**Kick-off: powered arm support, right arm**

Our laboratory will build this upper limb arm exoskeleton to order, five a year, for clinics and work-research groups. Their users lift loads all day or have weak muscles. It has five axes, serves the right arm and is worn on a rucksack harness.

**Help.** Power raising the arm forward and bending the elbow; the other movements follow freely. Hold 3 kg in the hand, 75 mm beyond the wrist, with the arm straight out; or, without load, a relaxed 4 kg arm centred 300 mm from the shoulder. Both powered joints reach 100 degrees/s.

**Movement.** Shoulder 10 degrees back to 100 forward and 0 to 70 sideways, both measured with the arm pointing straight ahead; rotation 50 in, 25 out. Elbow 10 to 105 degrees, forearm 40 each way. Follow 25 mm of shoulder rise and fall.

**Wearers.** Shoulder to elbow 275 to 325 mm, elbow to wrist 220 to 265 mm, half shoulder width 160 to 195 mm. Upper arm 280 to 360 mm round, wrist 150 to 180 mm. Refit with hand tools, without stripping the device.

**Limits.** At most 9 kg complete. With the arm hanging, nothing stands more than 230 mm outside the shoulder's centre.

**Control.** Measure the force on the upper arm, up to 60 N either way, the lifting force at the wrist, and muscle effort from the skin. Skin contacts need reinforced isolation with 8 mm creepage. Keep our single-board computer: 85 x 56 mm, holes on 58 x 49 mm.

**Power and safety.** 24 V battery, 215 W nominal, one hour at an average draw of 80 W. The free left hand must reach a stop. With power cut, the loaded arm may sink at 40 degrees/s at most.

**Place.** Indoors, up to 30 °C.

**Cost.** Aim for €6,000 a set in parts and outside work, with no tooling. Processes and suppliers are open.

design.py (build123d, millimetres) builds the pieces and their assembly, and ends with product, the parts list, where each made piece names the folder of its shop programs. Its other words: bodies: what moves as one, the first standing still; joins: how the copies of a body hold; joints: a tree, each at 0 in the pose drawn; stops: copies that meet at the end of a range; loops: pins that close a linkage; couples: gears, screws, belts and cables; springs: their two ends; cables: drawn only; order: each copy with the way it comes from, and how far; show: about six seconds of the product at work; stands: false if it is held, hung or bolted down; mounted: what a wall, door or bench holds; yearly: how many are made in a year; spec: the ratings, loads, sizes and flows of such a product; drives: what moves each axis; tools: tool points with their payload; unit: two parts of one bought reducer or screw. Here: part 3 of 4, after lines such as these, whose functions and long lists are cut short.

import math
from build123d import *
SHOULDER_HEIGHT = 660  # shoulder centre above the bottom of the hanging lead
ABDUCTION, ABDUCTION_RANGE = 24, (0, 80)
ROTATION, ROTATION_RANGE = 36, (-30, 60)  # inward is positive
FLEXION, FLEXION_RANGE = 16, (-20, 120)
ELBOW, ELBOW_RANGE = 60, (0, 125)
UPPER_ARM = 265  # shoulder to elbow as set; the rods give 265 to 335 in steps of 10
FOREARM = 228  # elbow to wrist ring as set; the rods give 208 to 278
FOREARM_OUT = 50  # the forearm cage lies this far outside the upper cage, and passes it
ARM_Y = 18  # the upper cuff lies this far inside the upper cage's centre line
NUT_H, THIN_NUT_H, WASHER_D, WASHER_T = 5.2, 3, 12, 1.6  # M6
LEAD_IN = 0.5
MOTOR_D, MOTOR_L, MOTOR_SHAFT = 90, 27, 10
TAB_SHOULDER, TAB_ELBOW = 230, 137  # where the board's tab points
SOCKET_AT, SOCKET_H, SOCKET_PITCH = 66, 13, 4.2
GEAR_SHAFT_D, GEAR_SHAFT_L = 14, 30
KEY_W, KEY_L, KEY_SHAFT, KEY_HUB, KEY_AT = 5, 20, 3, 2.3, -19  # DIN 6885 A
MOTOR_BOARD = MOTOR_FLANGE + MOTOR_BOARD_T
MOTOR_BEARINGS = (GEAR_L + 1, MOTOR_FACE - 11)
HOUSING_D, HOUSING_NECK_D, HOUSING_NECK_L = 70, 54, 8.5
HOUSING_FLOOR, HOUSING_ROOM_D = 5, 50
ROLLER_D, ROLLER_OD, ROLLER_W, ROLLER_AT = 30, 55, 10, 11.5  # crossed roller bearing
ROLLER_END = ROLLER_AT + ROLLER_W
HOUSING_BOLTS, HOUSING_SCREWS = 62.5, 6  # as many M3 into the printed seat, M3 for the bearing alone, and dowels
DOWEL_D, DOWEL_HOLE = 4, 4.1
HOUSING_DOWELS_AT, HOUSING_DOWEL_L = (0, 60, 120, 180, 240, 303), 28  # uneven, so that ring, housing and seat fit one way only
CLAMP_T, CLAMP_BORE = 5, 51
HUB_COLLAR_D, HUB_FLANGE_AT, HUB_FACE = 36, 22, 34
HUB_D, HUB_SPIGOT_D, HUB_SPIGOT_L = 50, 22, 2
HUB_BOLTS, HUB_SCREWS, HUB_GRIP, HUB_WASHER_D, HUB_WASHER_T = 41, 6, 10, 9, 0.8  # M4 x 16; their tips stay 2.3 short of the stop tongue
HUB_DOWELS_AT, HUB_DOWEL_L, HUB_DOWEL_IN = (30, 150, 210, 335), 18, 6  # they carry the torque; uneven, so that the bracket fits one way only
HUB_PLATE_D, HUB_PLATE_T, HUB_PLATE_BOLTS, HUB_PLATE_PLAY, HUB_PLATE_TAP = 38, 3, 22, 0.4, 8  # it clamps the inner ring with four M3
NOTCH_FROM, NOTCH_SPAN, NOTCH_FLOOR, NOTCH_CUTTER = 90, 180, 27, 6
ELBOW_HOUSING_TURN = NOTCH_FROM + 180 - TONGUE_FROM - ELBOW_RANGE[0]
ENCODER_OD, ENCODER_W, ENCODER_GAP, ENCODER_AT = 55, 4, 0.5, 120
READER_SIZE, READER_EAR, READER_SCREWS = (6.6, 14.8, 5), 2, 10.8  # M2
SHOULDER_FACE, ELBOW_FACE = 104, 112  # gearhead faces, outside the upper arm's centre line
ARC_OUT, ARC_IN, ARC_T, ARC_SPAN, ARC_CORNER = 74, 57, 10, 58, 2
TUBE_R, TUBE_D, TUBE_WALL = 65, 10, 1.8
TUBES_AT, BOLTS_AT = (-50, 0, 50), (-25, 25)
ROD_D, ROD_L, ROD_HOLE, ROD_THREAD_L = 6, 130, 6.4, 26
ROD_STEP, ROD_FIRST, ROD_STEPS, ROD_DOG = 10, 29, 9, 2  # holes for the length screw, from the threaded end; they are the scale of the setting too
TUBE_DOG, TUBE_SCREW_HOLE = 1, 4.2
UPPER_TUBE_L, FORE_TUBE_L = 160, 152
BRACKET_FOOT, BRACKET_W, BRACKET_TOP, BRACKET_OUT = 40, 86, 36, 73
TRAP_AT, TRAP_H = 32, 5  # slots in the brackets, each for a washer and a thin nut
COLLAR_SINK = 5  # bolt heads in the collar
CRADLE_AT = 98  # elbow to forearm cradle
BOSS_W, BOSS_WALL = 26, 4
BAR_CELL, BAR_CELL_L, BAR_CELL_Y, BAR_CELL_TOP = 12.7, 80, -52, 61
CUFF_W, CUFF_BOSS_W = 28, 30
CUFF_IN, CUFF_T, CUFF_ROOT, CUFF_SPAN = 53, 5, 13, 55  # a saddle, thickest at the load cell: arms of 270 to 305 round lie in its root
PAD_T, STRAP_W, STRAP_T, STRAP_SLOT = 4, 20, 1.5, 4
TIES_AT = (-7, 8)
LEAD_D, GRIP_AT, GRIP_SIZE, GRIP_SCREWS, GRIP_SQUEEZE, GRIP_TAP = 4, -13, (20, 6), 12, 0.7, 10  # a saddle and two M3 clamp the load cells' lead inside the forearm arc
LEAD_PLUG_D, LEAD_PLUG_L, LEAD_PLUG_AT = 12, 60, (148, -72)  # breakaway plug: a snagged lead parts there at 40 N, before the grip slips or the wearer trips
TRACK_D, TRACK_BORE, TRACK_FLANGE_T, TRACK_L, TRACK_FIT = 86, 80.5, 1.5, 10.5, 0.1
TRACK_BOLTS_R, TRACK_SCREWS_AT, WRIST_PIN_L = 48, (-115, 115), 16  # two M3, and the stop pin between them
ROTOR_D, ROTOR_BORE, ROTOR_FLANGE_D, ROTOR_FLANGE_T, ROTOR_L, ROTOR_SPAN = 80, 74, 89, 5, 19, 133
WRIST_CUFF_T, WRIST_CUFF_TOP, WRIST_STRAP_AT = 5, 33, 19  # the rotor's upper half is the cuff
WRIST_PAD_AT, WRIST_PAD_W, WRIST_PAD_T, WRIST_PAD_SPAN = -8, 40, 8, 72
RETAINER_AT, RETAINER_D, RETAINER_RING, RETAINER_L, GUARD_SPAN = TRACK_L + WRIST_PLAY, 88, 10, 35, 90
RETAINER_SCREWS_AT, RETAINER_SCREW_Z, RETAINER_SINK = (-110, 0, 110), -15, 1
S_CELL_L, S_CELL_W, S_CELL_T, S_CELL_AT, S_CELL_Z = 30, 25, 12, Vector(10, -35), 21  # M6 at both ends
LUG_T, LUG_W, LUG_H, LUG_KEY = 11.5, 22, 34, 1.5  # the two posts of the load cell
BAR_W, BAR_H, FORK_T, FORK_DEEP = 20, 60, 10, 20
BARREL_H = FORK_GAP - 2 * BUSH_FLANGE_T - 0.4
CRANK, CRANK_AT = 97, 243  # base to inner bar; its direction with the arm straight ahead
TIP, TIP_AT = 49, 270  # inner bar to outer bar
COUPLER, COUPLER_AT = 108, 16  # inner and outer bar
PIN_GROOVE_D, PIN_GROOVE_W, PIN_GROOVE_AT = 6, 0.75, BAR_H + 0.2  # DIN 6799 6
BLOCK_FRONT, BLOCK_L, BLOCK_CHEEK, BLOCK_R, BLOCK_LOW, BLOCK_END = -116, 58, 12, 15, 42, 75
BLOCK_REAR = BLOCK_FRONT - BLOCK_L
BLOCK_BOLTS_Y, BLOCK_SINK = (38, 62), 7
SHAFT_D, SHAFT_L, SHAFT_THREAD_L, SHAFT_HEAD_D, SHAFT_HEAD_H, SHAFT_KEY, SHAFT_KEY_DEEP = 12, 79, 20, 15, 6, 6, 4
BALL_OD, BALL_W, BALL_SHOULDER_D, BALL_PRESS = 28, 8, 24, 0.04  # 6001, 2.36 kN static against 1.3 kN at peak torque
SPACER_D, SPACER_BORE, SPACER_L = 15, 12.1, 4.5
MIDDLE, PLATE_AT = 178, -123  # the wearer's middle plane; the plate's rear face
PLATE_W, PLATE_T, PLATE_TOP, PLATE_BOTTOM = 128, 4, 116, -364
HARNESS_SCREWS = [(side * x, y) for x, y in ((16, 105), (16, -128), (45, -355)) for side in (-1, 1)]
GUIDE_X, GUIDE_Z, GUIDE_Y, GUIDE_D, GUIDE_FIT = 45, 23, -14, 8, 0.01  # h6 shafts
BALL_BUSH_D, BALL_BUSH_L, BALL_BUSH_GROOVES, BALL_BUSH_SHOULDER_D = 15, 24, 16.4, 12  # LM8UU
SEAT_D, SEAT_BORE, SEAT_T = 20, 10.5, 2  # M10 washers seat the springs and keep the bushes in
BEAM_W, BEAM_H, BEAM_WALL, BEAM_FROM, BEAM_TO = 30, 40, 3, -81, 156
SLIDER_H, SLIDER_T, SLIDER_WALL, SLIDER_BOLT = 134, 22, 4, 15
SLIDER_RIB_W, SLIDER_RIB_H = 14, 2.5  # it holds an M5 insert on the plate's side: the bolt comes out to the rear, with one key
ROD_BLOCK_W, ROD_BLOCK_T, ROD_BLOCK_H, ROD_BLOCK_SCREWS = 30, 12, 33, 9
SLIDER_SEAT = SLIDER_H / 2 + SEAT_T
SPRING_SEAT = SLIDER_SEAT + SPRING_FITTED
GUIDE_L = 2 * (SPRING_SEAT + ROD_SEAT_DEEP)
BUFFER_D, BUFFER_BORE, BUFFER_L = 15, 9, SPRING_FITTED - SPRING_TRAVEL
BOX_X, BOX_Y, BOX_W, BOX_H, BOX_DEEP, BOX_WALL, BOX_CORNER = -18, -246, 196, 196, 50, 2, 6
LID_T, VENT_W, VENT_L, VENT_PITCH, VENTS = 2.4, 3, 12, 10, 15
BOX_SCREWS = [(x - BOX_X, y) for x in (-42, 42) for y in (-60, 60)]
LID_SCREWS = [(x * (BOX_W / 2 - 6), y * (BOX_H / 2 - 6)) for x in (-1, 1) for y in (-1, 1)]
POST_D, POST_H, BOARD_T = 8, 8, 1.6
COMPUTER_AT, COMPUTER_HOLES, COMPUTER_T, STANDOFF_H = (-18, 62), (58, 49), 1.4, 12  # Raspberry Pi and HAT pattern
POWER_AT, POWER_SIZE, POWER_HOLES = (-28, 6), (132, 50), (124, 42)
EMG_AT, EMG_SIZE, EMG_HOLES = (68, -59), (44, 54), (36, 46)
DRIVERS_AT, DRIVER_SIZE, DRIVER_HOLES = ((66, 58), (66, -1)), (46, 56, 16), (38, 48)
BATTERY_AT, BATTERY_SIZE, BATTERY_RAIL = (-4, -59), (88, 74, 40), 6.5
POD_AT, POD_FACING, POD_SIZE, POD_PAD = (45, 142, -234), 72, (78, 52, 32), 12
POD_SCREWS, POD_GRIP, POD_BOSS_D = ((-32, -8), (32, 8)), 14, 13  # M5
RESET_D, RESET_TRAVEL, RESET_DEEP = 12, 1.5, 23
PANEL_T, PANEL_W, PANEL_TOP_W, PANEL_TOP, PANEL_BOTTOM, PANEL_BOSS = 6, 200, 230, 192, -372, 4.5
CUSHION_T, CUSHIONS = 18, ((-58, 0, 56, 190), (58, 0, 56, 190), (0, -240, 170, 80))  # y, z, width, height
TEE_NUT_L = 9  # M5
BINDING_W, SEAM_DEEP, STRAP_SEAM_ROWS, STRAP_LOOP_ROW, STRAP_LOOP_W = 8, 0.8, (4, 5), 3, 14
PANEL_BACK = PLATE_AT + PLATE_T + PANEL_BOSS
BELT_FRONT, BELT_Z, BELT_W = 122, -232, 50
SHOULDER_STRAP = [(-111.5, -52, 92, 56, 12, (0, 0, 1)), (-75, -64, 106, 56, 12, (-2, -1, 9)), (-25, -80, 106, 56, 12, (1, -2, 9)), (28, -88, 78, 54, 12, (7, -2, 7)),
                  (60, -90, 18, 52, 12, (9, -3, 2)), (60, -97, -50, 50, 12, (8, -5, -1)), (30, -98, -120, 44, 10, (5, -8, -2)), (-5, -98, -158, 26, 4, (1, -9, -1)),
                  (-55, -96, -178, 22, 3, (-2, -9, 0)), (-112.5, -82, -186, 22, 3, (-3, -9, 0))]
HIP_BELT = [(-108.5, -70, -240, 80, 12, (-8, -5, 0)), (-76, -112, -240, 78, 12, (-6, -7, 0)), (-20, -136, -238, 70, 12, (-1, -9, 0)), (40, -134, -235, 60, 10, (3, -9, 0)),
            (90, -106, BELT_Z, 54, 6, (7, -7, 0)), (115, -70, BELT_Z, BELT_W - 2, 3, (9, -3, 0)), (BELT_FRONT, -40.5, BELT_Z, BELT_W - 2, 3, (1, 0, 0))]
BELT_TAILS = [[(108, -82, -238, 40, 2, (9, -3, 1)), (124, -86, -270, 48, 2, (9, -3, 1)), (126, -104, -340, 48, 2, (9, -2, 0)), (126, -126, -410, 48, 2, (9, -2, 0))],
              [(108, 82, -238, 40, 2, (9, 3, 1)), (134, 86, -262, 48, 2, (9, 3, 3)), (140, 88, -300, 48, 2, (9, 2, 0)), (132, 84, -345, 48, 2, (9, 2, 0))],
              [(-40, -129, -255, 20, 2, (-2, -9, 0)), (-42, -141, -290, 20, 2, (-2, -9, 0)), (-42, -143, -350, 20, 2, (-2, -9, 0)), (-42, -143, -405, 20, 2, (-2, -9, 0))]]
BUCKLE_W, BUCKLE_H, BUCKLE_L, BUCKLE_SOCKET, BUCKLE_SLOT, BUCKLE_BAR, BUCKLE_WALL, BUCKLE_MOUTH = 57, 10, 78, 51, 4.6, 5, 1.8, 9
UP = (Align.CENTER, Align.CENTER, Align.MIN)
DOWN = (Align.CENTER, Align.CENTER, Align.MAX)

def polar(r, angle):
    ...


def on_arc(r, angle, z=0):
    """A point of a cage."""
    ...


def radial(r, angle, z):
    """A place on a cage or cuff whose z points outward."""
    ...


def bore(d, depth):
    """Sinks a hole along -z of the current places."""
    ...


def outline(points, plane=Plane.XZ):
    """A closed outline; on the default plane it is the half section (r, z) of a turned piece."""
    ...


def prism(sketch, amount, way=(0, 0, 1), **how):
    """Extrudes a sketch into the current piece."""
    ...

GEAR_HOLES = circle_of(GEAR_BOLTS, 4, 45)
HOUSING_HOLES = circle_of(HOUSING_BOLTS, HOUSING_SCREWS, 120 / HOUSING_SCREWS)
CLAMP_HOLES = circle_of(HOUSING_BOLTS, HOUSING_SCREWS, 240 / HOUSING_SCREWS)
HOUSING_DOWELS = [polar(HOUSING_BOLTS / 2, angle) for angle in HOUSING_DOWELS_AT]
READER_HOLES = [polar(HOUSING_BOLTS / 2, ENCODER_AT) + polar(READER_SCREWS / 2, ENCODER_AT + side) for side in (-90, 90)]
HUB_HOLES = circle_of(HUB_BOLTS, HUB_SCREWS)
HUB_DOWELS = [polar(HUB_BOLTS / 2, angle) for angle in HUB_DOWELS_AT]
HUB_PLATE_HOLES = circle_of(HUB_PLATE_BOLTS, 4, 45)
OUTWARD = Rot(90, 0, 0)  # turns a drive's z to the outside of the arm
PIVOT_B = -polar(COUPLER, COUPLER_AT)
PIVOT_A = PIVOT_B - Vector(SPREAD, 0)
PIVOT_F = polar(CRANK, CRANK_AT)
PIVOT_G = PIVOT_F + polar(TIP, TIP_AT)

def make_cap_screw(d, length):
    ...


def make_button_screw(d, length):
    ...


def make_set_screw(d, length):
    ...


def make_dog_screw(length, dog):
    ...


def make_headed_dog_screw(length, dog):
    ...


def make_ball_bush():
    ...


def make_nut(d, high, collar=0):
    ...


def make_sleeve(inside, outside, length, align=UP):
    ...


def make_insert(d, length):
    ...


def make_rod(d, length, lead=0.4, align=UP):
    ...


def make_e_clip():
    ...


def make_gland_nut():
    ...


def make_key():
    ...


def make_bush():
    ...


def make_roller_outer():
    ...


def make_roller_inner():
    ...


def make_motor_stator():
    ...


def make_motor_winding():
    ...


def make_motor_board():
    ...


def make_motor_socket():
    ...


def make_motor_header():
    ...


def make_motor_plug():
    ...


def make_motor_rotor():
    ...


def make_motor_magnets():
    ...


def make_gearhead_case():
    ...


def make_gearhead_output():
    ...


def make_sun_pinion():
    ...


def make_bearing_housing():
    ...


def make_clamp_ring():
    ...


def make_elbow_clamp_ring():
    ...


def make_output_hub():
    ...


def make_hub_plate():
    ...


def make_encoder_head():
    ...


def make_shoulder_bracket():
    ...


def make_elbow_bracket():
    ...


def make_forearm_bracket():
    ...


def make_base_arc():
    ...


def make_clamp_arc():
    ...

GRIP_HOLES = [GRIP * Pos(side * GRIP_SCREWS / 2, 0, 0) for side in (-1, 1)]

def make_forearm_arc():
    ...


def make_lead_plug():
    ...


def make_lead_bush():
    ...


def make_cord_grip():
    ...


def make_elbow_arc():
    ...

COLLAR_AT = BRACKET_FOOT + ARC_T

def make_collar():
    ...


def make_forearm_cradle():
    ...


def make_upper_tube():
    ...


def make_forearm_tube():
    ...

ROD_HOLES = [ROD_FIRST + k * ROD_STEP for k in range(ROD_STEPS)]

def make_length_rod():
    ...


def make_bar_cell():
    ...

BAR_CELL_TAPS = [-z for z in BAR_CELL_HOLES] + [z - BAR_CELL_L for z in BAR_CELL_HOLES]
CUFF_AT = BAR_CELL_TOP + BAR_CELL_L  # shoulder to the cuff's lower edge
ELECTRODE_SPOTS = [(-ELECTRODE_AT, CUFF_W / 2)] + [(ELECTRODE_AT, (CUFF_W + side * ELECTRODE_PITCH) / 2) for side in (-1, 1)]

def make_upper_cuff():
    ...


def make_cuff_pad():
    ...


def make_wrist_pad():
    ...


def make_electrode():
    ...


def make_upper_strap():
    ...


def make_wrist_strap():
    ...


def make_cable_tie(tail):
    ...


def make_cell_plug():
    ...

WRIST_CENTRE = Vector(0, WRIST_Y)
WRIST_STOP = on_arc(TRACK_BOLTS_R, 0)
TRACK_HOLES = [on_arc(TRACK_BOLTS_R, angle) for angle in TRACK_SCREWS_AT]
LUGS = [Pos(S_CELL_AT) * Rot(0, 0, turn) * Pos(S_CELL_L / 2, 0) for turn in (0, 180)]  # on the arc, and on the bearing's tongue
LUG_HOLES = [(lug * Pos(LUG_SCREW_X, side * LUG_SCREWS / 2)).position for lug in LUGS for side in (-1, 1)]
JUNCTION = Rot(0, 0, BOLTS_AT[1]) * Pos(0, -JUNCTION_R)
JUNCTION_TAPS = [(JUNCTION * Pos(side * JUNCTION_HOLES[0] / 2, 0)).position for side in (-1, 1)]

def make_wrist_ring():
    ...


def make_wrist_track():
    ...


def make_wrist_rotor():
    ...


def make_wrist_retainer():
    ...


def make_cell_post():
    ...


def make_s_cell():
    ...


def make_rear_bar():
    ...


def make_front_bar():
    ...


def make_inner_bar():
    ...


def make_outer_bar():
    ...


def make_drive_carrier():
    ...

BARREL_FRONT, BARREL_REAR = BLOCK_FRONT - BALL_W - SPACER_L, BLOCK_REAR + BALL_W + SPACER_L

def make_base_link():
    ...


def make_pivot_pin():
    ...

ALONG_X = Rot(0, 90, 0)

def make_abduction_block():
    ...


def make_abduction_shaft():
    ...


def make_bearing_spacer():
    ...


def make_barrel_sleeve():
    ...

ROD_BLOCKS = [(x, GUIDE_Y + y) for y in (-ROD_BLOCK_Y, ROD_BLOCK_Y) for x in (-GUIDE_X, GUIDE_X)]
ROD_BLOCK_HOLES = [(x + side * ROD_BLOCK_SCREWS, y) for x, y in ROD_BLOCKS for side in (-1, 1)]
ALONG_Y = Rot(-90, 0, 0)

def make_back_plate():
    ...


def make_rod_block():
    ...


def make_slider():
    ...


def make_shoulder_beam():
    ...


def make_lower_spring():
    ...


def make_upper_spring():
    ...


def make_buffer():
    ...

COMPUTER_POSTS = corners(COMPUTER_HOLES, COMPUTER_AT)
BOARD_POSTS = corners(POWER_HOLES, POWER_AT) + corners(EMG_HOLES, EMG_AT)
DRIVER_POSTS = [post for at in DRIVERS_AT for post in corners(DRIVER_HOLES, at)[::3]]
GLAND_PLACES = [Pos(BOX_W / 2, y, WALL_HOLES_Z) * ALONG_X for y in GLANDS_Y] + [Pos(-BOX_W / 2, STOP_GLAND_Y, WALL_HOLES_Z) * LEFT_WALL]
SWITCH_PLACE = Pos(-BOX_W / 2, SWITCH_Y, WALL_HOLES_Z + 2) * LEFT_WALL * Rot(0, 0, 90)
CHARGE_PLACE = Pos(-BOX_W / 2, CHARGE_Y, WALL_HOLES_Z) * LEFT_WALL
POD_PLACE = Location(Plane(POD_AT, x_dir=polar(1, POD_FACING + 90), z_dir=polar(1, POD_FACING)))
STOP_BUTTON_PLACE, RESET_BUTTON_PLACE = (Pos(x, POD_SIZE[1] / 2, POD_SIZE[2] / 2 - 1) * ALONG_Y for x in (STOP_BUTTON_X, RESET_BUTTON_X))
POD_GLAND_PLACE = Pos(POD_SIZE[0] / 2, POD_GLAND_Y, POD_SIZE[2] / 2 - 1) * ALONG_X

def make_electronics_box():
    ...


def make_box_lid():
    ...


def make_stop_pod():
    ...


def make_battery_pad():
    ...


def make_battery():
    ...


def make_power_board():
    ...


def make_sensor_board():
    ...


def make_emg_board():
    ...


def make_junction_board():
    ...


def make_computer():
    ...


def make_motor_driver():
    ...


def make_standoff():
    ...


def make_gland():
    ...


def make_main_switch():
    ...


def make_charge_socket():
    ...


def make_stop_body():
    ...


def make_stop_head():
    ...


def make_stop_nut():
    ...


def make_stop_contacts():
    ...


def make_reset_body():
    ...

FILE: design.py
def make_reset_button():
    with BuildPart() as button:
        with Locations((0, 0, -1)):
            Cylinder(4.5, 2.8, align=UP)
        fillet(button.edges().sort_by(Axis.Z)[-1], 0.25)
    return button.part


def make_reset_nut():
    with BuildPart() as nut:
        with BuildSketch(Plane.XY.offset(-BOX_WALL)):
            RegularPolygon(7, 6, major_radius=False)
            Circle(RESET_D / 2, mode=Mode.SUBTRACT)
        extrude(amount=-3)
    return nut.part


# ======== Rucksack harness, bought
def strap_section(rows, k):
    """The plane across a strap at one of its rows."""
    before, after = (Vector(rows[n][:3]) for n in (max(k - 1, 0), min(k + 1, len(rows) - 1)))
    along = (after - before).normalized()
    return Plane(rows[k][:3], x_dir=along.cross(Vector(rows[k][-1])), z_dir=along)


def webbing(rows, bound=False):
    """A padded strap through rows of place, width, thickness and outward direction; a bound one has a seam along each edge."""
    with BuildPart() as band:
        for k, (*_, wide, thick, _) in enumerate(rows):
            with BuildSketch(strap_section(rows, k)):
                RectangleRounded(wide, thick, 0.45 * thick)
                if bound:
                    with Locations((0, -thick / 2)), GridLocations(wide - 2 * BINDING_W, 0, 2, 1):
                        Circle(SEAM_DEEP, mode=Mode.SUBTRACT)
        loft()
    return band.part


def shoulder_strap():
    with BuildPart() as band:
        add(webbing(SHOULDER_STRAP, bound=True))
        for k in STRAP_SEAM_ROWS:  # stitched across
            wide, thick = SHOULDER_STRAP[k][3:5]
            with Locations(strap_section(SHOULDER_STRAP, k) * Pos(0, -thick / 2)):
                Box(wide + 2, 3 * SEAM_DEEP, 2 * SEAM_DEEP, mode=Mode.SUBTRACT)
        wide, thick = SHOULDER_STRAP[STRAP_LOOP_ROW][3:5]
        with BuildSketch(strap_section(SHOULDER_STRAP, STRAP_LOOP_ROW)):  # loop of tape over the shoulder
            with Locations((0, -thick / 2)):
                RectangleRounded(wide - 3 * BINDING_W, 5, 2)
        extrude(amount=STRAP_LOOP_W / 2, both=True)
    return band.part


def top_pocket(cloth):
    with BuildPart() as pocket:
        with BuildSketch(Plane.YZ.offset(PANEL_BACK + (0 if cloth else 2))) as shape:
            with Locations((0, PLATE_TOP + 6 + cloth)):
                Rectangle(PANEL_TOP_W - 6 - 2 * cloth, PANEL_TOP - PLATE_TOP - 9 - 2 * cloth, align=(Align.CENTER, Align.MIN))
            fillet(shape.vertices().group_by(Axis.Y)[-1], 47 - cloth)
            fillet(shape.vertices().group_by(Axis.Y)[0], 19 - cloth)
        extrude(amount=-41.5 if cloth else -45)
        fillet(pocket.edges().group_by(Axis.X)[0], 16 - cloth)
    return pocket.part


def make_harness():
    with BuildPart() as harness:
        with BuildSketch(Plane.YZ.offset(PANEL_BACK)) as panel:
            half = [(PANEL_W / 2, PANEL_BOTTOM), (PANEL_W / 2, 40), (PANEL_TOP_W / 2, 120), (PANEL_TOP_W / 2, PANEL_TOP)]
            Polygon(*half, *[(-y, z) for y, z in half[::-1]], align=None)
            fillet(panel.vertices().group_by(Axis.Y)[-1], 50)
            fillet(panel.vertices().group_by(Axis.Y)[0], 30)
        extrude(amount=PANEL_T)
        with BuildSketch(Plane.YZ.offset(PANEL_BACK)):  # bound rim
            add(panel.sketch_local)
            offset(amount=-BINDING_W, mode=Mode.SUBTRACT)
        extrude(amount=PANEL_T + 2)
        with BuildSketch(Plane.YZ.offset(PANEL_BACK)):
            for y, z, wide, high in CUSHIONS:
                with Locations((y, z)):
                    RectangleRounded(wide, high, 20)
        extrude(amount=CUSHION_T)
        fillet(harness.edges().group_by(Axis.X)[-1], 8)
        add(top_pocket(0))
        add(top_pocket(1.5), mode=Mode.SUBTRACT)
        with Locations((PANEL_BACK - 20, 0, PLATE_TOP + 6)):
            Box(3, 120, 6, mode=Mode.SUBTRACT)  # its mouth
        for right in (shoulder_strap(), webbing(HIP_BELT)):
            add(right)
            add(right.mirror(Plane.XZ))
        for rows in BELT_TAILS:
            add(webbing(rows))
        with Locations((BELT_FRONT, 0, BELT_Z)), GridLocations(0, BUCKLE_L - BUCKLE_BAR + 1, 1, 2):  # eyes round the buckle's bars
            Box(9, BUCKLE_BAR + 5, BELT_W)
            Box(6.2, BUCKLE_BAR + 1.2, BELT_W, mode=Mode.SUBTRACT)
        with Locations(*[Pos(PANEL_BACK - PANEL_BOSS, -x, y) * Rot(0, -90, 0) for x, y in HARNESS_SCREWS]):  # tee nuts in the frame sheet
            Cylinder(7, PANEL_BOSS + 1, align=DOWN)
            bore(5, TEE_NUT_L)
        with BuildSketch(Plane(POD_PLACE)):  # stiff pad on the belt, with two tee nuts for the stop pod
            RectangleRounded(*POD_SIZE[:2], 4)
        extrude(amount=-POD_PAD)
        with Locations(POD_PLACE), Locations(*POD_SCREWS):
            bore(5, TEE_NUT_L)
    return harness.part


BUCKLE_POCKET = BUCKLE_SOCKET - 1.6 * BUCKLE_BAR - BUCKLE_SLOT


def make_buckle_socket():
    with BuildPart() as socket:
        with BuildSketch():
            with Locations((-BUCKLE_SOCKET / 2, 0)):
                RectangleRounded(BUCKLE_SOCKET, BUCKLE_W, 5)
            with Locations(*[(-22, side * 0.62 * BUCKLE_W) for side in (-1, 1)]):
                Ellipse(12, 15, mode=Mode.SUBTRACT)  # finger bays
        extrude(amount=BUCKLE_H)
        prism(outline([(0, 0), (0, BUCKLE_H), (-27, BUCKLE_H), (-BUCKLE_SOCKET, 7.2), (-BUCKLE_SOCKET, 2.8), (-27, 0)]), BUCKLE_W, (0, 1, 0), both=True, mode=Mode.INTERSECT)
        with Locations((0, 0, BUCKLE_H / 2)):
            Box(BUCKLE_POCKET, 0.84 * BUCKLE_W, BUCKLE_H - 2 * BUCKLE_WALL, align=(Align.MAX, Align.CENTER, Align.CENTER), mode=Mode.SUBTRACT)
            with Locations((-BUCKLE_MOUTH, 0)):
                Box(25, BUCKLE_W + 1, BUCKLE_H - 2 * BUCKLE_WALL, align=(Align.MAX, Align.CENTER, Align.CENTER), mode=Mode.SUBTRACT)
        with Locations((BUCKLE_BAR + BUCKLE_SLOT / 2 - BUCKLE_SOCKET, 0)):
            Box(BUCKLE_SLOT, BELT_W + 1, 3 * BUCKLE_H, mode=Mode.SUBTRACT)
    return socket.part


def make_buckle_plug():
    base, arm, catch = BUCKLE_L - BUCKLE_SOCKET, 0.42 * BUCKLE_W - 0.2, -BUCKLE_MOUTH - 0.2
    with BuildPart() as plug:
        with BuildSketch(Plane.XY.offset(BUCKLE_WALL + 0.2)):
            Polygon((1, arm - 5), (1, arm), (catch, arm), (catch, BUCKLE_W / 2), (-23, 0.47 * BUCKLE_W), (1 - BUCKLE_POCKET, 14), (1 - BUCKLE_POCKET, 10), (-23, arm - 5), align=None)
            mirror(about=Plane.XZ)
            with Locations((1, 0)):
                Rectangle(31, 7, align=(Align.MAX, Align.CENTER))
        extrude(amount=BUCKLE_H - 2 * BUCKLE_WALL - 0.4)
        prism(outline([(0.1, 0), (0.1, BUCKLE_H), (5, BUCKLE_H), (base, 7), (base, 3), (5, 0)]), BUCKLE_W / 2, (0, 1, 0), both=True)
        with Locations(*[(base - BUCKLE_BAR - BUCKLE_SLOT / 2 - k * (BUCKLE_BAR + BUCKLE_SLOT), 0) for k in (0, 1)]):
            Box(BUCKLE_SLOT, BELT_W + 1, 3 * BUCKLE_H, mode=Mode.SUBTRACT)
    return plug.part


# ======== Places
FLIP = Rot(180, 0, 0)
TORSO = Pos(0, 0, SHOULDER_HEIGHT)
BASE = TORSO * Rot(-ABDUCTION, 0, 0)
CARRIER = BASE * Rot(0, 0, ROTATION)
UPPER = CARRIER * Rot(0, -FLEXION, 0)
FORE = UPPER * Pos(0, -FOREARM_OUT, -UPPER_ARM) * Rot(0, -ELBOW, 0)
RING = FORE * Pos(0, 0, -FOREARM)
WRIST = RING * Pos(WRIST_CENTRE)
HARNESS = TORSO * Pos(0, MIDDLE, 0)
BACK = TORSO * Location(Plane((PLATE_AT, MIDDLE, 0), x_dir=(0, -1, 0), z_dir=(-1, 0, 0)))
BOX = BACK * Pos(BOX_X, BOX_Y, 0)
POD = HARNESS * POD_PLACE


def spots(frame, points, z=0, turn=Rot(0, 0, 0)):
    return [frame * Pos(x, y, z) * turn for x, y, *_ in points]


def along_arc(frame, angles, z, turn=Rot(0, 0, 0)):
    return [frame * Rot(0, 0, angle) * Pos(0, -TUBE_R, z) * turn for angle in angles]


def round_arc(frame, angles, r, top):
    """Places that point outward, halfway down the arc whose top face is given."""
    return [frame * radial(r, angle, top - ARC_T / 2) for angle in angles]


# Back unit
BUCKLE = HARNESS * Pos(BELT_FRONT - BUCKLE_H / 2, BUCKLE_SOCKET - BUCKLE_L / 2, BELT_Z) * Location(Plane.YZ)
GUIDES = [BACK * Pos(x, GUIDE_Y, GUIDE_Z) * ALONG_Y for x in (-GUIDE_X, GUIDE_X)]
SLIDERS = [BACK * Pos(side * GUIDE_X, GUIDE_Y, GUIDE_Z) * Rot(0, 0, 90 + side * 90) for side in (-1, 1)]
ROD_BLOCK_PLACES = [BACK * Pos(x, y) * Rot(0, 0, 180 if y > GUIDE_Y else 0) for x, y in ROD_BLOCKS]
SLIDER_GIRTH = BEAM_W / 2 + SLIDER_WALL
BLOCK_AXIS = TORSO * ALONG_X
BALL_SEATS = [BLOCK_AXIS * Pos(0, 0, BLOCK_FRONT - BALL_W), BLOCK_AXIS * Pos(0, 0, BLOCK_REAR)]

# Linkage: A and B on the base link, C, D and F in the inner bar, E and G in the outer bar
SWING = CRANK_AT + ROTATION
PIVOT_C, PIVOT_D = PIVOT_A + polar(CRANK, SWING), PIVOT_B + polar(CRANK, SWING)
PIVOT_E = PIVOT_D + polar(TIP, TIP_AT + ROTATION)
PIVOTS = dict(zip("ABCDEFG", spots(BASE, [PIVOT_A, PIVOT_B, PIVOT_C, PIVOT_D, PIVOT_E]) + spots(CARRIER, [PIVOT_F, PIVOT_G])))
BUSHES = [pivot * turn * Pos(0, 0, BARREL_H / 2) for pivot in PIVOTS.values() for turn in (Rot(0, 0, 0), FLIP)]
SLIDER_BUSHES = [guide * turn * Pos(0, 0, SLIDER_H / 2) for guide in GUIDES for turn in (Rot(0, 0, 0), FLIP)]

# Drives, the shoulder's first; the elbow's motor rides on the forearm
ELBOW_BRACKET = UPPER * Pos(0, 0, -UPPER_ARM) * Rot(0, 180, 0)
HOUSINGS = [CARRIER * Pos(0, -SHOULDER_FACE, 0) * OUTWARD, FORE * Pos(0, FOREARM_OUT - ELBOW_FACE, 0) * OUTWARD * Rot(0, 0, ELBOW_HOUSING_TURN)]
HUBS = [UPPER * Pos(0, -SHOULDER_FACE, 0) * OUTWARD, ELBOW_BRACKET * Pos(0, -ELBOW_FACE, 0) * OUTWARD]
MOTORS = [HOUSINGS[0] * Rot(0, 0, TAB_SHOULDER), HOUSINGS[1] * Rot(0, 0, TAB_ELBOW - ELBOW_HOUSING_TURN)]
MOTOR_PLUGS = [motor * Pos(SOCKET_AT, 0, MOTOR_BOARD + SOCKET_H) for motor in MOTORS]
CLAMP_FACE = -ROLLER_END - CLAMP_T
MOTOR_BEARING_SEATS = [motor * Pos(0, 0, z) for motor in MOTORS for z in MOTOR_BEARINGS]

# Cages
UPPER_CLAMP, FORE_CLAMP = (ARC_T - BRACKET_FOOT - length for length in (UPPER_TUBE_L, FORE_TUBE_L))
ELBOW_ARC_AT = BRACKET_FOOT + ARC_T - UPPER_ARM
SIDES, CENTRE = TUBES_AT[::2], TUBES_AT[1:2]
ON_TUBE, ON_ROD = TUBE_R + TUBE_D / 2, TUBE_R + ROD_D / 2

NUT_TURN, ON_WASHER = Rot(0, 0, 30), Pos(0, 0, WASHER_T)
RODS = [place for frame, clamp, angles, hole in ((UPPER, UPPER_CLAMP, SIDES + CENTRE, 1), (FORE, FORE_CLAMP, SIDES, 3), (FORE, FORE_CLAMP, CENTRE, 2))
        for place in along_arc(frame, angles, clamp - ARC_T / 2 - ROD_HOLES[hole])]
TRAPS = along_arc(UPPER, BOLTS_AT, -TRAP_AT, NUT_TURN) + along_arc(ELBOW_BRACKET, BOLTS_AT, -TRAP_AT, NUT_TURN) + along_arc(FORE, BOLTS_AT, -TRAP_AT, NUT_TURN)
ELBOW_NUT_SEATS = along_arc(UPPER, SIDES, ELBOW_ARC_AT - ARC_T, FLIP * NUT_TURN)
ROD_NUTS = [seat * ON_WASHER for seat in ELBOW_NUT_SEATS] + along_arc(FORE, SIDES + CENTRE, -FOREARM) + along_arc(FORE, SIDES, -FOREARM - ARC_T, FLIP)
COLLAR_BOLTS = along_arc(UPPER, BOLTS_AT, -COLLAR_AT - COLLAR_SINK, FLIP)
ARC_BOLTS = along_arc(UPPER, BOLTS_AT, ELBOW_ARC_AT) + along_arc(FORE, BOLTS_AT, -COLLAR_AT, FLIP)
ARC_INSERTS = [place for frame, top in ((UPPER, -COLLAR_AT), (UPPER, UPPER_CLAMP), (FORE, -CRADLE_AT)) for place in round_arc(frame, TUBES_AT, ARC_OUT, top)]
TUBE_LOCKS = round_arc(UPPER, TUBES_AT, ON_TUBE + 4, -BRACKET_FOOT) + round_arc(FORE, TUBES_AT, ON_TUBE + 4, -BRACKET_FOOT)
TUBE_SET_SCREWS = round_arc(UPPER, SIDES, ON_TUBE + 4, -COLLAR_AT) + round_arc(FORE, SIDES, ON_TUBE + 4, -CRADLE_AT)
TUBE_SCREWS = round_arc(UPPER, CENTRE, ON_TUBE + 5, -COLLAR_AT) + round_arc(FORE, CENTRE, ON_TUBE + 5, -CRADLE_AT)
ROD_SET_SCREWS = round_arc(UPPER, TUBES_AT, ON_ROD + 6, UPPER_CLAMP) + round_arc(FORE, SIDES, ON_ROD + 6, FORE_CLAMP)
LENGTH_SCREW, = round_arc(FORE, CENTRE, ON_ROD + 8, FORE_CLAMP)
ROD_SCREWS = round_arc(FORE, TUBES_AT, ON_ROD + 8, -FOREARM)
FORE_ARC = FORE * Pos(0, 0, FORE_CLAMP)
CORD_GRIP = FORE_ARC * Rot(0, 0, GRIP_AT)
CELL = UPPER * Pos(0, BAR_CELL_Y, -BAR_CELL_TOP)
CELL_SCREWS = [CELL * Pos(-wide / 2, 0, z) * Rot(0, -90, 0) for wide, z in zip((BOSS_W, BOSS_W, CUFF_BOSS_W, CUFF_BOSS_W), BAR_CELL_TAPS)]
CUFF = UPPER * Pos(0, ARM_Y, -CUFF_AT)
ELECTRODES = [CUFF * radial(CUFF_IN - PAD_T, angle, z) for angle, z in ELECTRODE_SPOTS]
TIES = [UPPER * Rot(0, 0, angle) * Pos(0, -(ARC_IN + ARC_OUT) / 2, UPPER_CLAMP - ARC_T / 2) for angle in TIES_AT]
LEAD_PLUG = Pos(*LEAD_PLUG_AT, LEAD_PLUG_D / 2) * Rot(0, 0, -25) * ALONG_X
CELL_PLUG = FORE * Rot(0, 0, 36) * Pos(0, -ARC_IN - 3, -CRADLE_AT)

# Wrist
S_CELL = RING * Pos(S_CELL_AT) * Pos(0, 0, S_CELL_Z)
S_CELL_SCREWS = [S_CELL * Rot(0, turn, 0) * Pos(0, 0, S_CELL_L / 2 + LUG_T) for turn in (90, -90)]
WASHERS = COLLAR_BOLTS + ELBOW_NUT_SEATS + ARC_BOLTS + S_CELL_SCREWS
RETAINER_INSERTS = [WRIST * radial(ROTOR_D / 2, angle, RETAINER_SCREW_Z) for angle in RETAINER_SCREWS_AT]
RETAINER_SCREWS = [WRIST * radial(RETAINER_D / 2 - RETAINER_SINK, angle, RETAINER_SCREW_Z) for angle in RETAINER_SCREWS_AT]

# Electronics
COMPUTER_TOP = POST_H + COMPUTER_T
SENSOR_AT = COMPUTER_TOP + STANDOFF_H
GLANDS = [BOX * place for place in GLAND_PLACES] + [POD * POD_GLAND_PLACE]
STOP_BUTTON, RESET_BUTTON = POD * STOP_BUTTON_PLACE, POD * RESET_BUTTON_PLACE

if __name__ == "__main__":
    rod_block, slider, buffer, bush, spacer = make_rod_block(), make_slider(), make_buffer(), make_bush(), make_bearing_spacer()
    lower_spring, upper_spring, guide_rod = make_lower_spring(), make_upper_spring(), make_rod(GUIDE_D - GUIDE_FIT, GUIDE_L, LEAD_IN, Align.CENTER)
    ball_bush, spring_seat = make_ball_bush(), make_sleeve(SEAT_BORE, SEAT_D, SEAT_T)
    ball_outer, ball_inner = make_sleeve(17.7, BALL_OD, BALL_W), make_sleeve(SHAFT_D, 17.1, BALL_W)
    pin, e_clip, lock_nut = make_pivot_pin(), make_e_clip(), make_nut(5, 4.7, 1.5)
    stator, winding, motor_board, socket, header, plug = make_motor_stator(), make_motor_winding(), make_motor_board(), make_motor_socket(), make_motor_header(), make_motor_plug()
    rotor, magnets, pinion, gear_case, gear_output = make_motor_rotor(), make_motor_magnets(), make_sun_pinion(), make_gearhead_case(), make_gearhead_output()
    motor_outer, motor_inner = make_sleeve(13.5, 19, 5), make_sleeve(MOTOR_SHAFT, 12.9, 5)
    housing, housing_dowel, hub, key, hub_plate = make_bearing_housing(), make_rod(DOWEL_D, HOUSING_DOWEL_L), make_output_hub(), make_key(), make_hub_plate()
    encoder_ring, encoder_head, cell_post = make_sleeve(HUB_D + 0.05, ENCODER_OD, ENCODER_W), make_encoder_head(), make_cell_post()
    roller_outer, roller_inner, hub_dowel, hub_washer = make_roller_outer(), make_roller_inner(), make_rod(DOWEL_D, HUB_DOWEL_L), make_sleeve(4.3, HUB_WASHER_D, HUB_WASHER_T)
    base_arc, upper_tube, forearm_tube = make_base_arc(), make_upper_tube(), make_forearm_tube()
    rod, nut, thin_nut, electrode = make_length_rod(), make_nut(6, NUT_H), make_nut(6, THIN_NUT_H), make_electrode()
    driver, standoff, gland, gland_nut, washer = make_motor_driver(), make_standoff(), make_gland(), make_gland_nut(), make_sleeve(6.4, WASHER_D, WASHER_T)
    button = {size: make_button_screw(*size) for size in ((2.5, 6), (3, 6), (3, 8), (3, 10), (3, 12), (3, 25), (4, 5), (4, 6), (4, 8), (4, 12), (4, 16), (4, 40), (5, 10), (5, 12), (5, 40), (6, 20), (6, 25), (6, 30))}
    cap = {size: make_cap_screw(*size) for size in ((2, 6), (5, 20), (5, 60))}
    grub = {length: make_set_screw(4, length) for length in (4, 6)}
    tube_lock, rod_lock = make_dog_screw(4 + TUBE_DOG, TUBE_DOG), make_dog_screw(6 + ROD_DOG, ROD_DOG)
    insert = {size: make_insert(*size) for size in ((2.5, 4), (3, 3), (3, 5), (4, 4), (5, 6))}
    assembly = Compound(children=[
        HARNESS * make_harness(),  # Harness-1
        BUCKLE * make_buckle_socket(),  # Buckle socket-1
        BUCKLE * make_buckle_plug(),  # Buckle plug-1
        BACK * make_back_plate(),  # Back plate-1
        *[place * button[5, 10] for place in spots(BACK, HARNESS_SCREWS)],  # Harness screw
        *[place * rod_block for place in ROD_BLOCK_PLACES],  # Rod block
        *[place * button[4, 12] for place in spots(BACK, ROD_BLOCK_HOLES, -PLATE_T, FLIP)],  # Rod block screw
        *[place * grub[6] for place in spots(BACK, ROD_BLOCKS, ROD_BLOCK_H - GUIDE_FIT / 2)],  # Guide set screw
        *[place * guide_rod for place in GUIDES],  # Guide rod
        *[place * Pos(0, 0, -SPRING_SEAT) * lower_spring for place in GUIDES],  # Lower spring
        *[place * Pos(0, 0, SLIDER_SEAT) * upper_spring for place in GUIDES],  # Upper spring
        *[place * Pos(0, 0, z) * buffer for z in (-SPRING_SEAT, SPRING_SEAT - BUFFER_L) for place in GUIDES],  # Buffer
        *[place * slider for place in SLIDERS],  # Slider
        *[place * Pos(0, 0, -BALL_BUSH_L) * ball_bush for place in SLIDER_BUSHES],  # Slider bush
        *[place * spring_seat for place in SLIDER_BUSHES],  # Spring seat
        *[place * Pos(SLIDER_BOLT, 0, -SLIDER_GIRTH - SLIDER_RIB_H) * FLIP * insert[5, 6] for place in SLIDERS],  # Slider insert
        *[place * Pos(SLIDER_BOLT, 0, SLIDER_GIRTH) * button[5, 40] for place in SLIDERS],  # Slider bolt
        BACK * Pos(0, GUIDE_Y, GUIDE_Z) * make_shoulder_beam(),  # Shoulder beam-1
        TORSO * make_abduction_block(),  # Abduction block-1
        *[TORSO * Pos(BLOCK_FRONT - BLOCK_SINK, y, GUIDE_Y) * ALONG_X * cap[5, 60] for y in BLOCK_BOLTS_Y],  # Block bolt
        *[TORSO * Pos(BLOCK_REAR, y, GUIDE_Y) * ALONG_X * FLIP * lock_nut for y in BLOCK_BOLTS_Y],  # Block nut
        *[place * ball_outer for place in BALL_SEATS],  # Abduction bearing outer ring
        *[place * ball_inner for place in BALL_SEATS],  # Abduction bearing inner ring
        *[BLOCK_AXIS * Pos(0, 0, z) * spacer for z in (BARREL_FRONT, BARREL_REAR - SPACER_L, BLOCK_REAR - SPACER_L)],  # Bearing spacer
        BLOCK_AXIS * Pos(0, 0, BLOCK_FRONT) * make_abduction_shaft(),  # Abduction shaft-1
        BLOCK_AXIS * Pos(0, 0, BLOCK_REAR - SPACER_L) * FLIP * make_nut(12, 10.8, 3.6),  # Abduction nut-1
        BASE * make_base_link(),  # Base link-1
        BLOCK_AXIS * Pos(0, 0, BARREL_REAR) * make_barrel_sleeve(),  # Barrel sleeve-1
        PIVOTS["A"] * Rot(0, 0, SWING) * make_rear_bar(),  # Rear bar-1
        PIVOTS["B"] * Rot(0, 0, SWING) * make_front_bar(),  # Front bar-1
        PIVOTS["D"] * Rot(0, 0, COUPLER_AT) * make_inner_bar(),  # Inner bar-1
        PIVOTS["E"] * Rot(0, 0, COUPLER_AT) * make_outer_bar(),  # Outer bar-1
        CARRIER * make_drive_carrier(),  # Drive carrier-1
        *[place * bush for place in BUSHES],  # Pivot bush
        *[place * Pos(0, 0, -BAR_H / 2) * pin for place in PIVOTS.values()],  # Pivot pin
        *[place * Pos(0, 0, PIN_GROOVE_AT - BAR_H / 2) * e_clip for place in PIVOTS.values()],  # Pin clip
        *[place * stator for place in MOTORS],  # Motor stator
        *[place * winding for place in MOTORS],  # Motor winding
        *[place * motor_board for place in MOTORS],  # Motor board
        *[place * socket for place in MOTORS],  # Motor socket
        *[place * header for place in MOTORS],  # Motor header
        *[place * plug for place in MOTOR_PLUGS],  # Motor plug
        *[place * rotor for place in MOTORS],  # Motor rotor
        *[place * magnets for place in MOTORS],  # Motor magnets
        *[place * motor_outer for place in MOTOR_BEARING_SEATS],  # Motor bearing outer ring
        *[place * motor_inner for place in MOTOR_BEARING_SEATS],  # Motor bearing inner ring
        *[place * pinion for place in MOTORS],  # Sun pinion
        *[place * gear_case for place in HOUSINGS],  # Gearhead case
        *[place * gear_output for place in HUBS],  # Gearhead output
        *[place * Pos(GEAR_SHAFT_D / 2 - KEY_SHAFT, 0, KEY_AT) * ALONG_X * key for place in HUBS],  # Key
        *[place * housing for place in HOUSINGS],  # Bearing housing
        *[place * housing_dowel for frame in HOUSINGS for place in spots(frame, HOUSING_DOWELS, CLAMP_FACE)],  # Housing dowel
        *[place * button[5, 12] for frame in HOUSINGS for place in spots(frame, GEAR_HOLES, -HOUSING_FLOOR, FLIP)],  # Gearhead screw
        *[place * Pos(0, 0, -ROLLER_END) * roller_outer for place in HOUSINGS],  # Output bearing outer ring
        *[place * Pos(0, 0, -ROLLER_END) * roller_inner for place in HUBS],  # Output bearing inner ring
        *[place * Pos(0, 0, -ROLLER_AT) * hub_plate for place in HUBS],  # Hub plate
        *[place * button[3, 10] for frame in HUBS for place in spots(frame, HUB_PLATE_HOLES, HUB_PLATE_T - ROLLER_AT)],  # Hub plate screw
        *[place * hub for place in HUBS],  # Output hub
        HOUSINGS[0] * Pos(0, 0, -ROLLER_END) * make_clamp_ring(),  # Clamp ring-1
        HOUSINGS[1] * Pos(0, 0, -ROLLER_END) * make_elbow_clamp_ring(),  # Elbow clamp ring-1
        *[place * button[3, 12] for frame in HOUSINGS for place in spots(frame, CLAMP_HOLES, CLAMP_FACE, FLIP)],  # Clamp screw
        *[place * Pos(0, 0, -NOTCH_FLOOR - LEAD_IN - ENCODER_W) * encoder_ring for place in HUBS],  # Encoder ring
        *[place * Pos(0, 0, CLAMP_FACE) * encoder_head for place in HOUSINGS],  # Encoder head
        *[place * cap[2, 6] for frame in HOUSINGS for place in spots(frame, READER_HOLES, CLAMP_FACE - READER_EAR, FLIP)],  # Encoder screw
        *[place * button[3, 25] for frame in HOUSINGS for place in spots(frame, HOUSING_HOLES, CLAMP_FACE, FLIP)],  # Housing screw
        *[place * insert[3, 5] for frame in HOUSINGS for place in spots(frame, HOUSING_HOLES, -HOUSING_NECK_L, FLIP)],  # Housing insert
        *[place * hub_dowel for frame in HUBS for place in spots(frame, HUB_DOWELS, HUB_DOWEL_IN - HUB_FACE - HUB_DOWEL_L)],  # Hub dowel
        *[place * hub_washer for frame in HUBS for place in spots(frame, HUB_HOLES, -HUB_FACE - HUB_GRIP, FLIP)],  # Hub washer
        *[place * button[4, 16] for frame in HUBS for place in spots(frame, HUB_HOLES, -HUB_FACE - HUB_GRIP - HUB_WASHER_T, FLIP)],  # Hub screw
        UPPER * make_shoulder_bracket(),  # Shoulder bracket-1
        ELBOW_BRACKET * make_elbow_bracket(),  # Elbow bracket-1
        FORE * make_forearm_bracket(),  # Forearm bracket-1
        *[place * washer for place in TRAPS],  # Bracket washer
        *[place * ON_WASHER * thin_nut for place in TRAPS],  # Bracket nut
        *[frame * Pos(0, 0, -BRACKET_FOOT) * base_arc for frame in (UPPER, FORE)],  # Base arc
        UPPER * Pos(0, 0, -COLLAR_AT) * make_collar(),  # Collar-1
        *[place * ON_WASHER * button[6, 30] for place in COLLAR_BOLTS],  # Collar bolt
        *[place * ON_WASHER * button[6, 25] for place in ARC_BOLTS],  # Arc bolt
        *[place * washer for place in WASHERS],  # Washer
        *[place * upper_tube for place in along_arc(UPPER, TUBES_AT, -BRACKET_FOOT)],  # Upper tube
        *[place * forearm_tube for place in along_arc(FORE, TUBES_AT, -BRACKET_FOOT)],  # Forearm tube
        UPPER * Pos(0, 0, UPPER_CLAMP) * make_clamp_arc(),  # Clamp arc-1
        FORE_ARC * make_forearm_arc(),  # Forearm arc-1
        FORE_ARC * Pos(on_arc(TUBE_R, BOLTS_AT[1])) * make_lead_bush(),  # Lead bush-1
        CORD_GRIP * make_cord_grip(),  # Cord grip-1
        *[FORE_ARC * place * Pos(0, 0, GRIP_SIZE[1]) * button[3, 12] for place in GRIP_HOLES],  # Cord grip screw
        UPPER * Pos(0, 0, ELBOW_ARC_AT) * make_elbow_arc(),  # Elbow arc-1
        FORE * Pos(0, 0, -CRADLE_AT) * make_forearm_cradle(),  # Forearm cradle-1
        *[place * rod for place in RODS],  # Length rod
        *[place * thin_nut for place in along_arc(UPPER, SIDES + CENTRE, ELBOW_ARC_AT)],  # Thin nut
        *[place * nut for place in ROD_NUTS],  # Rod nut
        *[place * insert[4, 4] for place in ARC_INSERTS],  # Arc insert
        *[place * tube_lock for place in TUBE_LOCKS],  # Tube lock screw
        *[place * grub[4] for place in TUBE_SET_SCREWS],  # Tube set screw
        *[place * button[4, 5] for place in TUBE_SCREWS],  # Tube screw
        *[place * rod_lock for place in ROD_SET_SCREWS],  # Rod set screw
        LENGTH_SCREW * make_headed_dog_screw(8 + ROD_DOG, ROD_DOG),  # Length screw-1
        *[place * button[4, 8] for place in ROD_SCREWS],  # Rod screw
        CELL * make_bar_cell(),  # Upper load cell-1
        *[place * button[4, 16] for place in CELL_SCREWS],  # Upper cell screw
        CUFF * make_upper_cuff(),  # Upper cuff-1
        CUFF * make_cuff_pad(),  # Cuff pad-1
        CUFF * Pos(0, 0, (CUFF_W - STRAP_W) / 2) * make_upper_strap(),  # Upper strap-1
        *[place * electrode for place in ELECTRODES],  # Electrode
        TIES[0] * make_cable_tie(28),  # Long cable tie-1
        TIES[1] * make_cable_tie(6),  # Cable tie-1
        CELL_PLUG * make_cell_plug(),  # Cell plug-1
        LEAD_PLUG * make_lead_plug(),  # Lead plug-1
        RING * make_wrist_ring(),  # Wrist ring-1
        WRIST * make_wrist_track(),  # Wrist track-1
        *[place * button[3, 8] for place in spots(WRIST, TRACK_HOLES, TRACK_FLANGE_T)],  # Track screw
        WRIST * Pos(WRIST_STOP) * Pos(0, 0, -ARC_T) * make_rod(DOWEL_D, WRIST_PIN_L),  # Wrist stop pin-1
        WRIST * make_wrist_rotor(),  # Wrist rotor-1
        WRIST * Pos(0, 0, -RETAINER_AT) * make_wrist_retainer(),  # Wrist retainer-1
        *[place * insert[3, 3] for place in RETAINER_INSERTS],  # Retainer insert
        *[place * button[3, 6] for place in RETAINER_SCREWS],  # Retainer screw
        S_CELL * make_s_cell(),  # Wrist load cell-1
        *[place * ON_WASHER * button[6, 20] for place in S_CELL_SCREWS],  # Wrist cell screw
        *[RING * place * cell_post for place in LUGS],  # Cell post
        *[place * button[4, 40] for place in spots(RING, LUG_HOLES, LUG_H)],  # Cell post screw
        RING * JUNCTION * make_junction_board(),  # Junction board-1
        *[place * button[3, 6] for place in spots(RING, JUNCTION_TAPS, BOARD_T)],  # Junction screw
        WRIST * Pos(0, 0, WRIST_PAD_AT) * make_wrist_pad(),  # Wrist pad-1
        WRIST * Pos(0, 0, WRIST_STRAP_AT - STRAP_W / 2) * make_wrist_strap(),  # Wrist strap-1
        BOX * make_electronics_box(),  # Electronics box-1
        *[place * button[4, 6] for place in spots(BOX, BOX_SCREWS, BOX_WALL)],  # Box screw
        *[place * insert[2.5, 4] for place in spots(BOX, COMPUTER_POSTS, POST_H)],  # Computer insert
        BOX * Pos(*COMPUTER_AT, POST_H) * make_computer(),  # Computer-1
        *[place * standoff for place in spots(BOX, COMPUTER_POSTS, COMPUTER_TOP)],  # Standoff
        BOX * Pos(*COMPUTER_AT, SENSOR_AT) * make_sensor_board(),  # Sensor board-1
        *[place * button[2.5, 6] for place in spots(BOX, COMPUTER_POSTS, SENSOR_AT + BOARD_T)],  # Sensor board screw
        BOX * Pos(*POWER_AT, POST_H) * make_power_board(),  # Power board-1
        BOX * Pos(*EMG_AT, POST_H) * make_emg_board(),  # EMG board-1
        *[place * driver for place in spots(BOX, DRIVERS_AT, POST_H)],  # Motor driver
        *[place * insert[3, 5] for place in spots(BOX, BOARD_POSTS + DRIVER_POSTS, POST_H)],  # Board insert
        *[place * button[3, 6] for place in spots(BOX, BOARD_POSTS, POST_H + BOARD_T) + spots(BOX, DRIVER_POSTS, POST_H + 2)],  # Board screw
        BOX * Pos(*BATTERY_AT, BATTERY_RAIL) * make_battery(),  # Battery-1
        BOX * Pos(*BATTERY_AT, BOX_DEEP) * make_battery_pad(),  # Battery pad-1
        *[place * gland for place in GLANDS],  # Cable gland
        *[place * Pos(0, 0, -BOX_WALL) * FLIP * gland_nut for place in GLANDS],  # Gland nut
        POD * make_stop_pod(),  # Stop pod-1
        *[place * cap[5, 20] for place in spots(POD, POD_SCREWS, POD_GRIP)],  # Pod screw
        RESET_BUTTON * make_reset_body(),  # Reset button body-1
        RESET_BUTTON * make_reset_button(),  # Reset button-1
        RESET_BUTTON * make_reset_nut(),  # Reset button nut-1
        STOP_BUTTON * make_stop_body(),  # Stop button body-1
        STOP_BUTTON * make_stop_head(),  # Stop button head-1
        STOP_BUTTON * make_stop_nut(),  # Stop button nut-1
        STOP_BUTTON * make_stop_contacts(),  # Stop button contacts-1
        BOX * SWITCH_PLACE * make_main_switch(),  # Main switch-1
        BOX * CHARGE_PLACE * make_charge_socket(),  # Charge socket-1
        BOX * CHARGE_PLACE * Pos(0, 0, -BOX_WALL) * FLIP * make_nut(8, 4),  # Charge socket nut-1
        *[place * insert[3, 5] for place in spots(BOX, LID_SCREWS, BOX_DEEP)],  # Lid insert
        BOX * Pos(0, 0, BOX_DEEP) * make_box_lid(),  # Box lid-1
        *[place * button[3, 8] for place in spots(BOX, LID_SCREWS, BOX_DEEP + LID_T)],  # Lid screw
    ])


# ======== Product
def point(frame, at=(0, 0, 0)):
    return [round(v, 4) for v in (frame * Pos(*at)).position]


def heading(frame, way=(0, 0, 1)):
    return [round(v, 6) for v in ((frame * Pos(*way)).position - frame.position).normalized()]


def some(name, first, last=None):
    return [f"{name}-{k}" for k in range(first, (last or first) + 1)]


def first(*names):
    return [f"{name}-1" for name in names]


def of_drive(k, **counts):
    """The copies that belong to drive 0 (shoulder) or 1 (elbow), by name and number in each drive."""
    return [copy for name, count in counts.items() for copy in some(name.replace("_", " "), k * count + 1, (k + 1) * count)]


def pivot_bushes(letters):
    return [copy for letter in letters for copy in some("Pivot bush", 2 * "ABCDEFG".index(letter) + 1, 2 * "ABCDEFG".index(letter) + 2)]


def pivot_pins(letters):
    return [f"{name}-{'ABCDEFG'.index(letter) + 1}" for letter in letters for name in ("Pivot pin", "Pin clip")]


def motor_case(k):
    return of_drive(k, Motor_stator=1, Motor_winding=1, Motor_board=1, Motor_socket=1, Motor_header=1, Motor_bearing_outer_ring=2, Gearhead_case=1)


def motor_rotor(k):
    return of_drive(k, Motor_rotor=1, Motor_magnets=1, Motor_bearing_inner_ring=2, Sun_pinion=1)


CLAMP_RINGS = first("Clamp ring", "Elbow clamp ring")


def drive_case(k):
    return motor_case(k) + [CLAMP_RINGS[k]] + of_drive(k, Motor_plug=1, Bearing_housing=1, Gearhead_screw=4, Output_bearing_outer_ring=1, Encoder_head=1, Encoder_screw=2,
                                                       Housing_screw=HOUSING_SCREWS, Housing_insert=HOUSING_SCREWS, Housing_dowel=HOUSING_SCREWS, Clamp_screw=HOUSING_SCREWS)


def drive_output(k):
    return of_drive(k, Gearhead_output=1, Key=1, Output_bearing_inner_ring=1, Hub_plate=1, Hub_plate_screw=4, Encoder_ring=1, Output_hub=1, Hub_dowel=len(HUB_DOWELS), Hub_washer=HUB_SCREWS, Hub_screw=HUB_SCREWS)


def put(copies, frame, way=(0, 0, 1), travel=40):
    return {"put": copies, "from": heading(frame, way), "travel": travel}


def singly(name, places, numbers, way=(0, 0, 1), travel=15):
    """One step a copy, each along its own axis."""
    return [put(some(name, k), places[k - 1], way, travel) for k in numbers]


def group(name, start, *steps):
    return {"group": name, "steps": [{"put": start}, *steps]}


IN, OUT = (0, 0, -1), (0, 0, 1)


def drive_steps(k):
    frame = HOUSINGS[k]
    return [put(of_drive(k, Housing_insert=HOUSING_SCREWS), frame, IN, 15),
            group(f"housing {k + 1}", of_drive(k, Bearing_housing=1), put(of_drive(k, Housing_dowel=HOUSING_SCREWS), frame, OUT, 30)), put([f"@housing {k + 1}"], frame, IN, 50),
            put(motor_case(k) + motor_rotor(k) + of_drive(k, Gearhead_output=1), frame, OUT, 50),
            put(of_drive(k, Gearhead_screw=4), frame, IN), {"put": of_drive(k, Key=1), "path": [[5 * v for v in heading(HUBS[k], (1, 0, 0))], [40 * v for v in heading(frame, IN)]]},
            group(f"hub {k + 1}", of_drive(k, Output_hub=1), put(of_drive(k, Hub_dowel=len(HUB_DOWELS)), frame, IN, 15), put(of_drive(k, Encoder_ring=1), frame, IN, 20),
                  put([CLAMP_RINGS[k]], frame, OUT, 20), put(of_drive(k, Output_bearing_outer_ring=1, Output_bearing_inner_ring=1), frame, OUT, 20),
                  put(of_drive(k, Hub_plate=1), frame, OUT, 10), put(of_drive(k, Hub_plate_screw=4), frame, OUT, 15)),
            put([f"@hub {k + 1}"], frame, IN, 50), put(of_drive(k, Clamp_screw=HOUSING_SCREWS), frame, IN), put(of_drive(k, Housing_screw=HOUSING_SCREWS), frame, IN),
            put(of_drive(k, Encoder_head=1), frame, IN, 20), put(of_drive(k, Encoder_screw=2), frame, IN, 20), put(of_drive(k, Motor_plug=1), frame, OUT, 20)]


def bracket_steps(k, bracket):
    return [put([bracket], HUBS[k], IN), put(of_drive(k, Hub_washer=HUB_SCREWS), HUBS[k], IN), put(of_drive(k, Hub_screw=HUB_SCREWS), HUBS[k], IN)]

def bush_steps(letters):
    return singly("Pivot bush", BUSHES, [int(copy.split("-")[1]) for copy in pivot_bushes(letters)])


def pin_steps(letters):
    return [step for letter in letters for step in (put(pivot_pins(letter)[:1], BASE, IN, 75), put(pivot_pins(letter)[1:], PIVOTS[letter], (-1, 0, 0), 12))]


def trap_steps(numbers):
    return [step for name in ("Bracket washer", "Bracket nut") for step in singly(name, TRAPS, numbers, polar(1, -120), 25)]


def hinge(name, on, moves, frame, way=(0, 0, 1), limits=None, pose=0, **more):
    joint = {"name": name, "type": "hinge", "on": on, "moves": moves, "at": point(frame), "axis": heading(frame, way), **more}
    return {**joint, "range": [limit - pose for limit in limits]} if limits else joint


def cable(d, finish, *stretches):
    """A cable through stretches of (body, frame, points); it heads from each point's neighbour to the next."""
    way = [(body, Vector(point(frame, at))) for body, frame, *points in stretches for at in points]
    last = len(way) - 1
    return {"d": d, "finish": finish, "through": [[body, list(at), list(((way[min(k + 1, last)][1] - at).normalized() if k < last else Vector()) + ((at - way[k - 1][1]).normalized() if k else Vector()))]
                                                   for k, (body, at) in enumerate(way)]}


def made(folder, material, finish, **more):
    return {"folder": folder, "material": material, "finish": finish, **more}


def unit(name, material, finish, grams, **more):
    return {"bought": name, "material": material, "finish": finish, "grams": grams, **more}


def tapped(d, pitch, *holes, male=False):
    return [{"male": male, "d": d, "pitch": pitch, "from": list(start), "to": list(end)} for start, end in holes]


GREY, YELLOW, BLUE, ORANGE = "#77787f plastic", "#f2b800 plastic", "#14306b plastic", "#f4540c plastic"
ANODISED, ORANGE_COAT = "#6a6c72 anodised aluminium", "#f4540c paint"
AL = "aluminium 6061-T6"
AL_HARD, STAINLESS, ROD_STEEL = "aluminium 7075-T6", "stainless steel 303", "alloy steel 42CrMo4"
GEARMOTOR = "planetary gearmotor 24 V 100 W, 100:1, 35 N m at 20 rpm: flat brushless motor 90 mm with Hall sensors, gearbox 52 mm"
RUCKSACK = "rucksack harness: padded back with tee nuts, shoulder straps, hip belt with 50 mm side-release buckle"
CROSSED_ROLLER = "crossed roller bearing 30 x 55 x 10, split outer ring, 8.36 kN"
EMERGENCY_STOP = "emergency stop button 16 mm, 30 mm head, twist release, 1 NC"
PUSH_BUTTON = "panel push button 12 mm, momentary, flush, 1 NO, 2 A"
ENCODER = "absolute magnetic ring encoder 50 x 55, 14 bit, with read head and temperature reading, SPI, 5 V"
STRAP = unit("hook-and-loop strap 20 mm", "fabric", "black fabric", 5, flexible=True)
MIDDLE_THREAD = tapped(ROD_D, 1, ((0, -TUBE_R, 0), (0, -TUBE_R, -ARC_T)))
TIE = unit("cable tie 3.6 x 140, nylon, 180 N", "pa66", "black plastic", 0.7, flexible=True)

PIECES = {
    "Harness": unit(RUCKSACK, "fabric", "black fabric", 480, threads=tapped(5, 0.8, *[((PANEL_BACK - PANEL_BOSS, -x, y), (PANEL_BACK - PANEL_BOSS + TEE_NUT_L, -x, y)) for x, y in HARNESS_SCREWS],
                                                                                *[(point(POD_PLACE, (x, y, 0)), point(POD_PLACE, (x, y, -TEE_NUT_L))) for x, y in POD_SCREWS])),
    "Buckle socket": unit(RUCKSACK, "pom", "black plastic", 12.2),
    "Buckle plug": unit(RUCKSACK, "pom", "black plastic", 10.8),
    "Back plate": made("back_plate", AL_HARD, "aluminium"),
    "Rod block": made("rod_block", AL, "aluminium"),
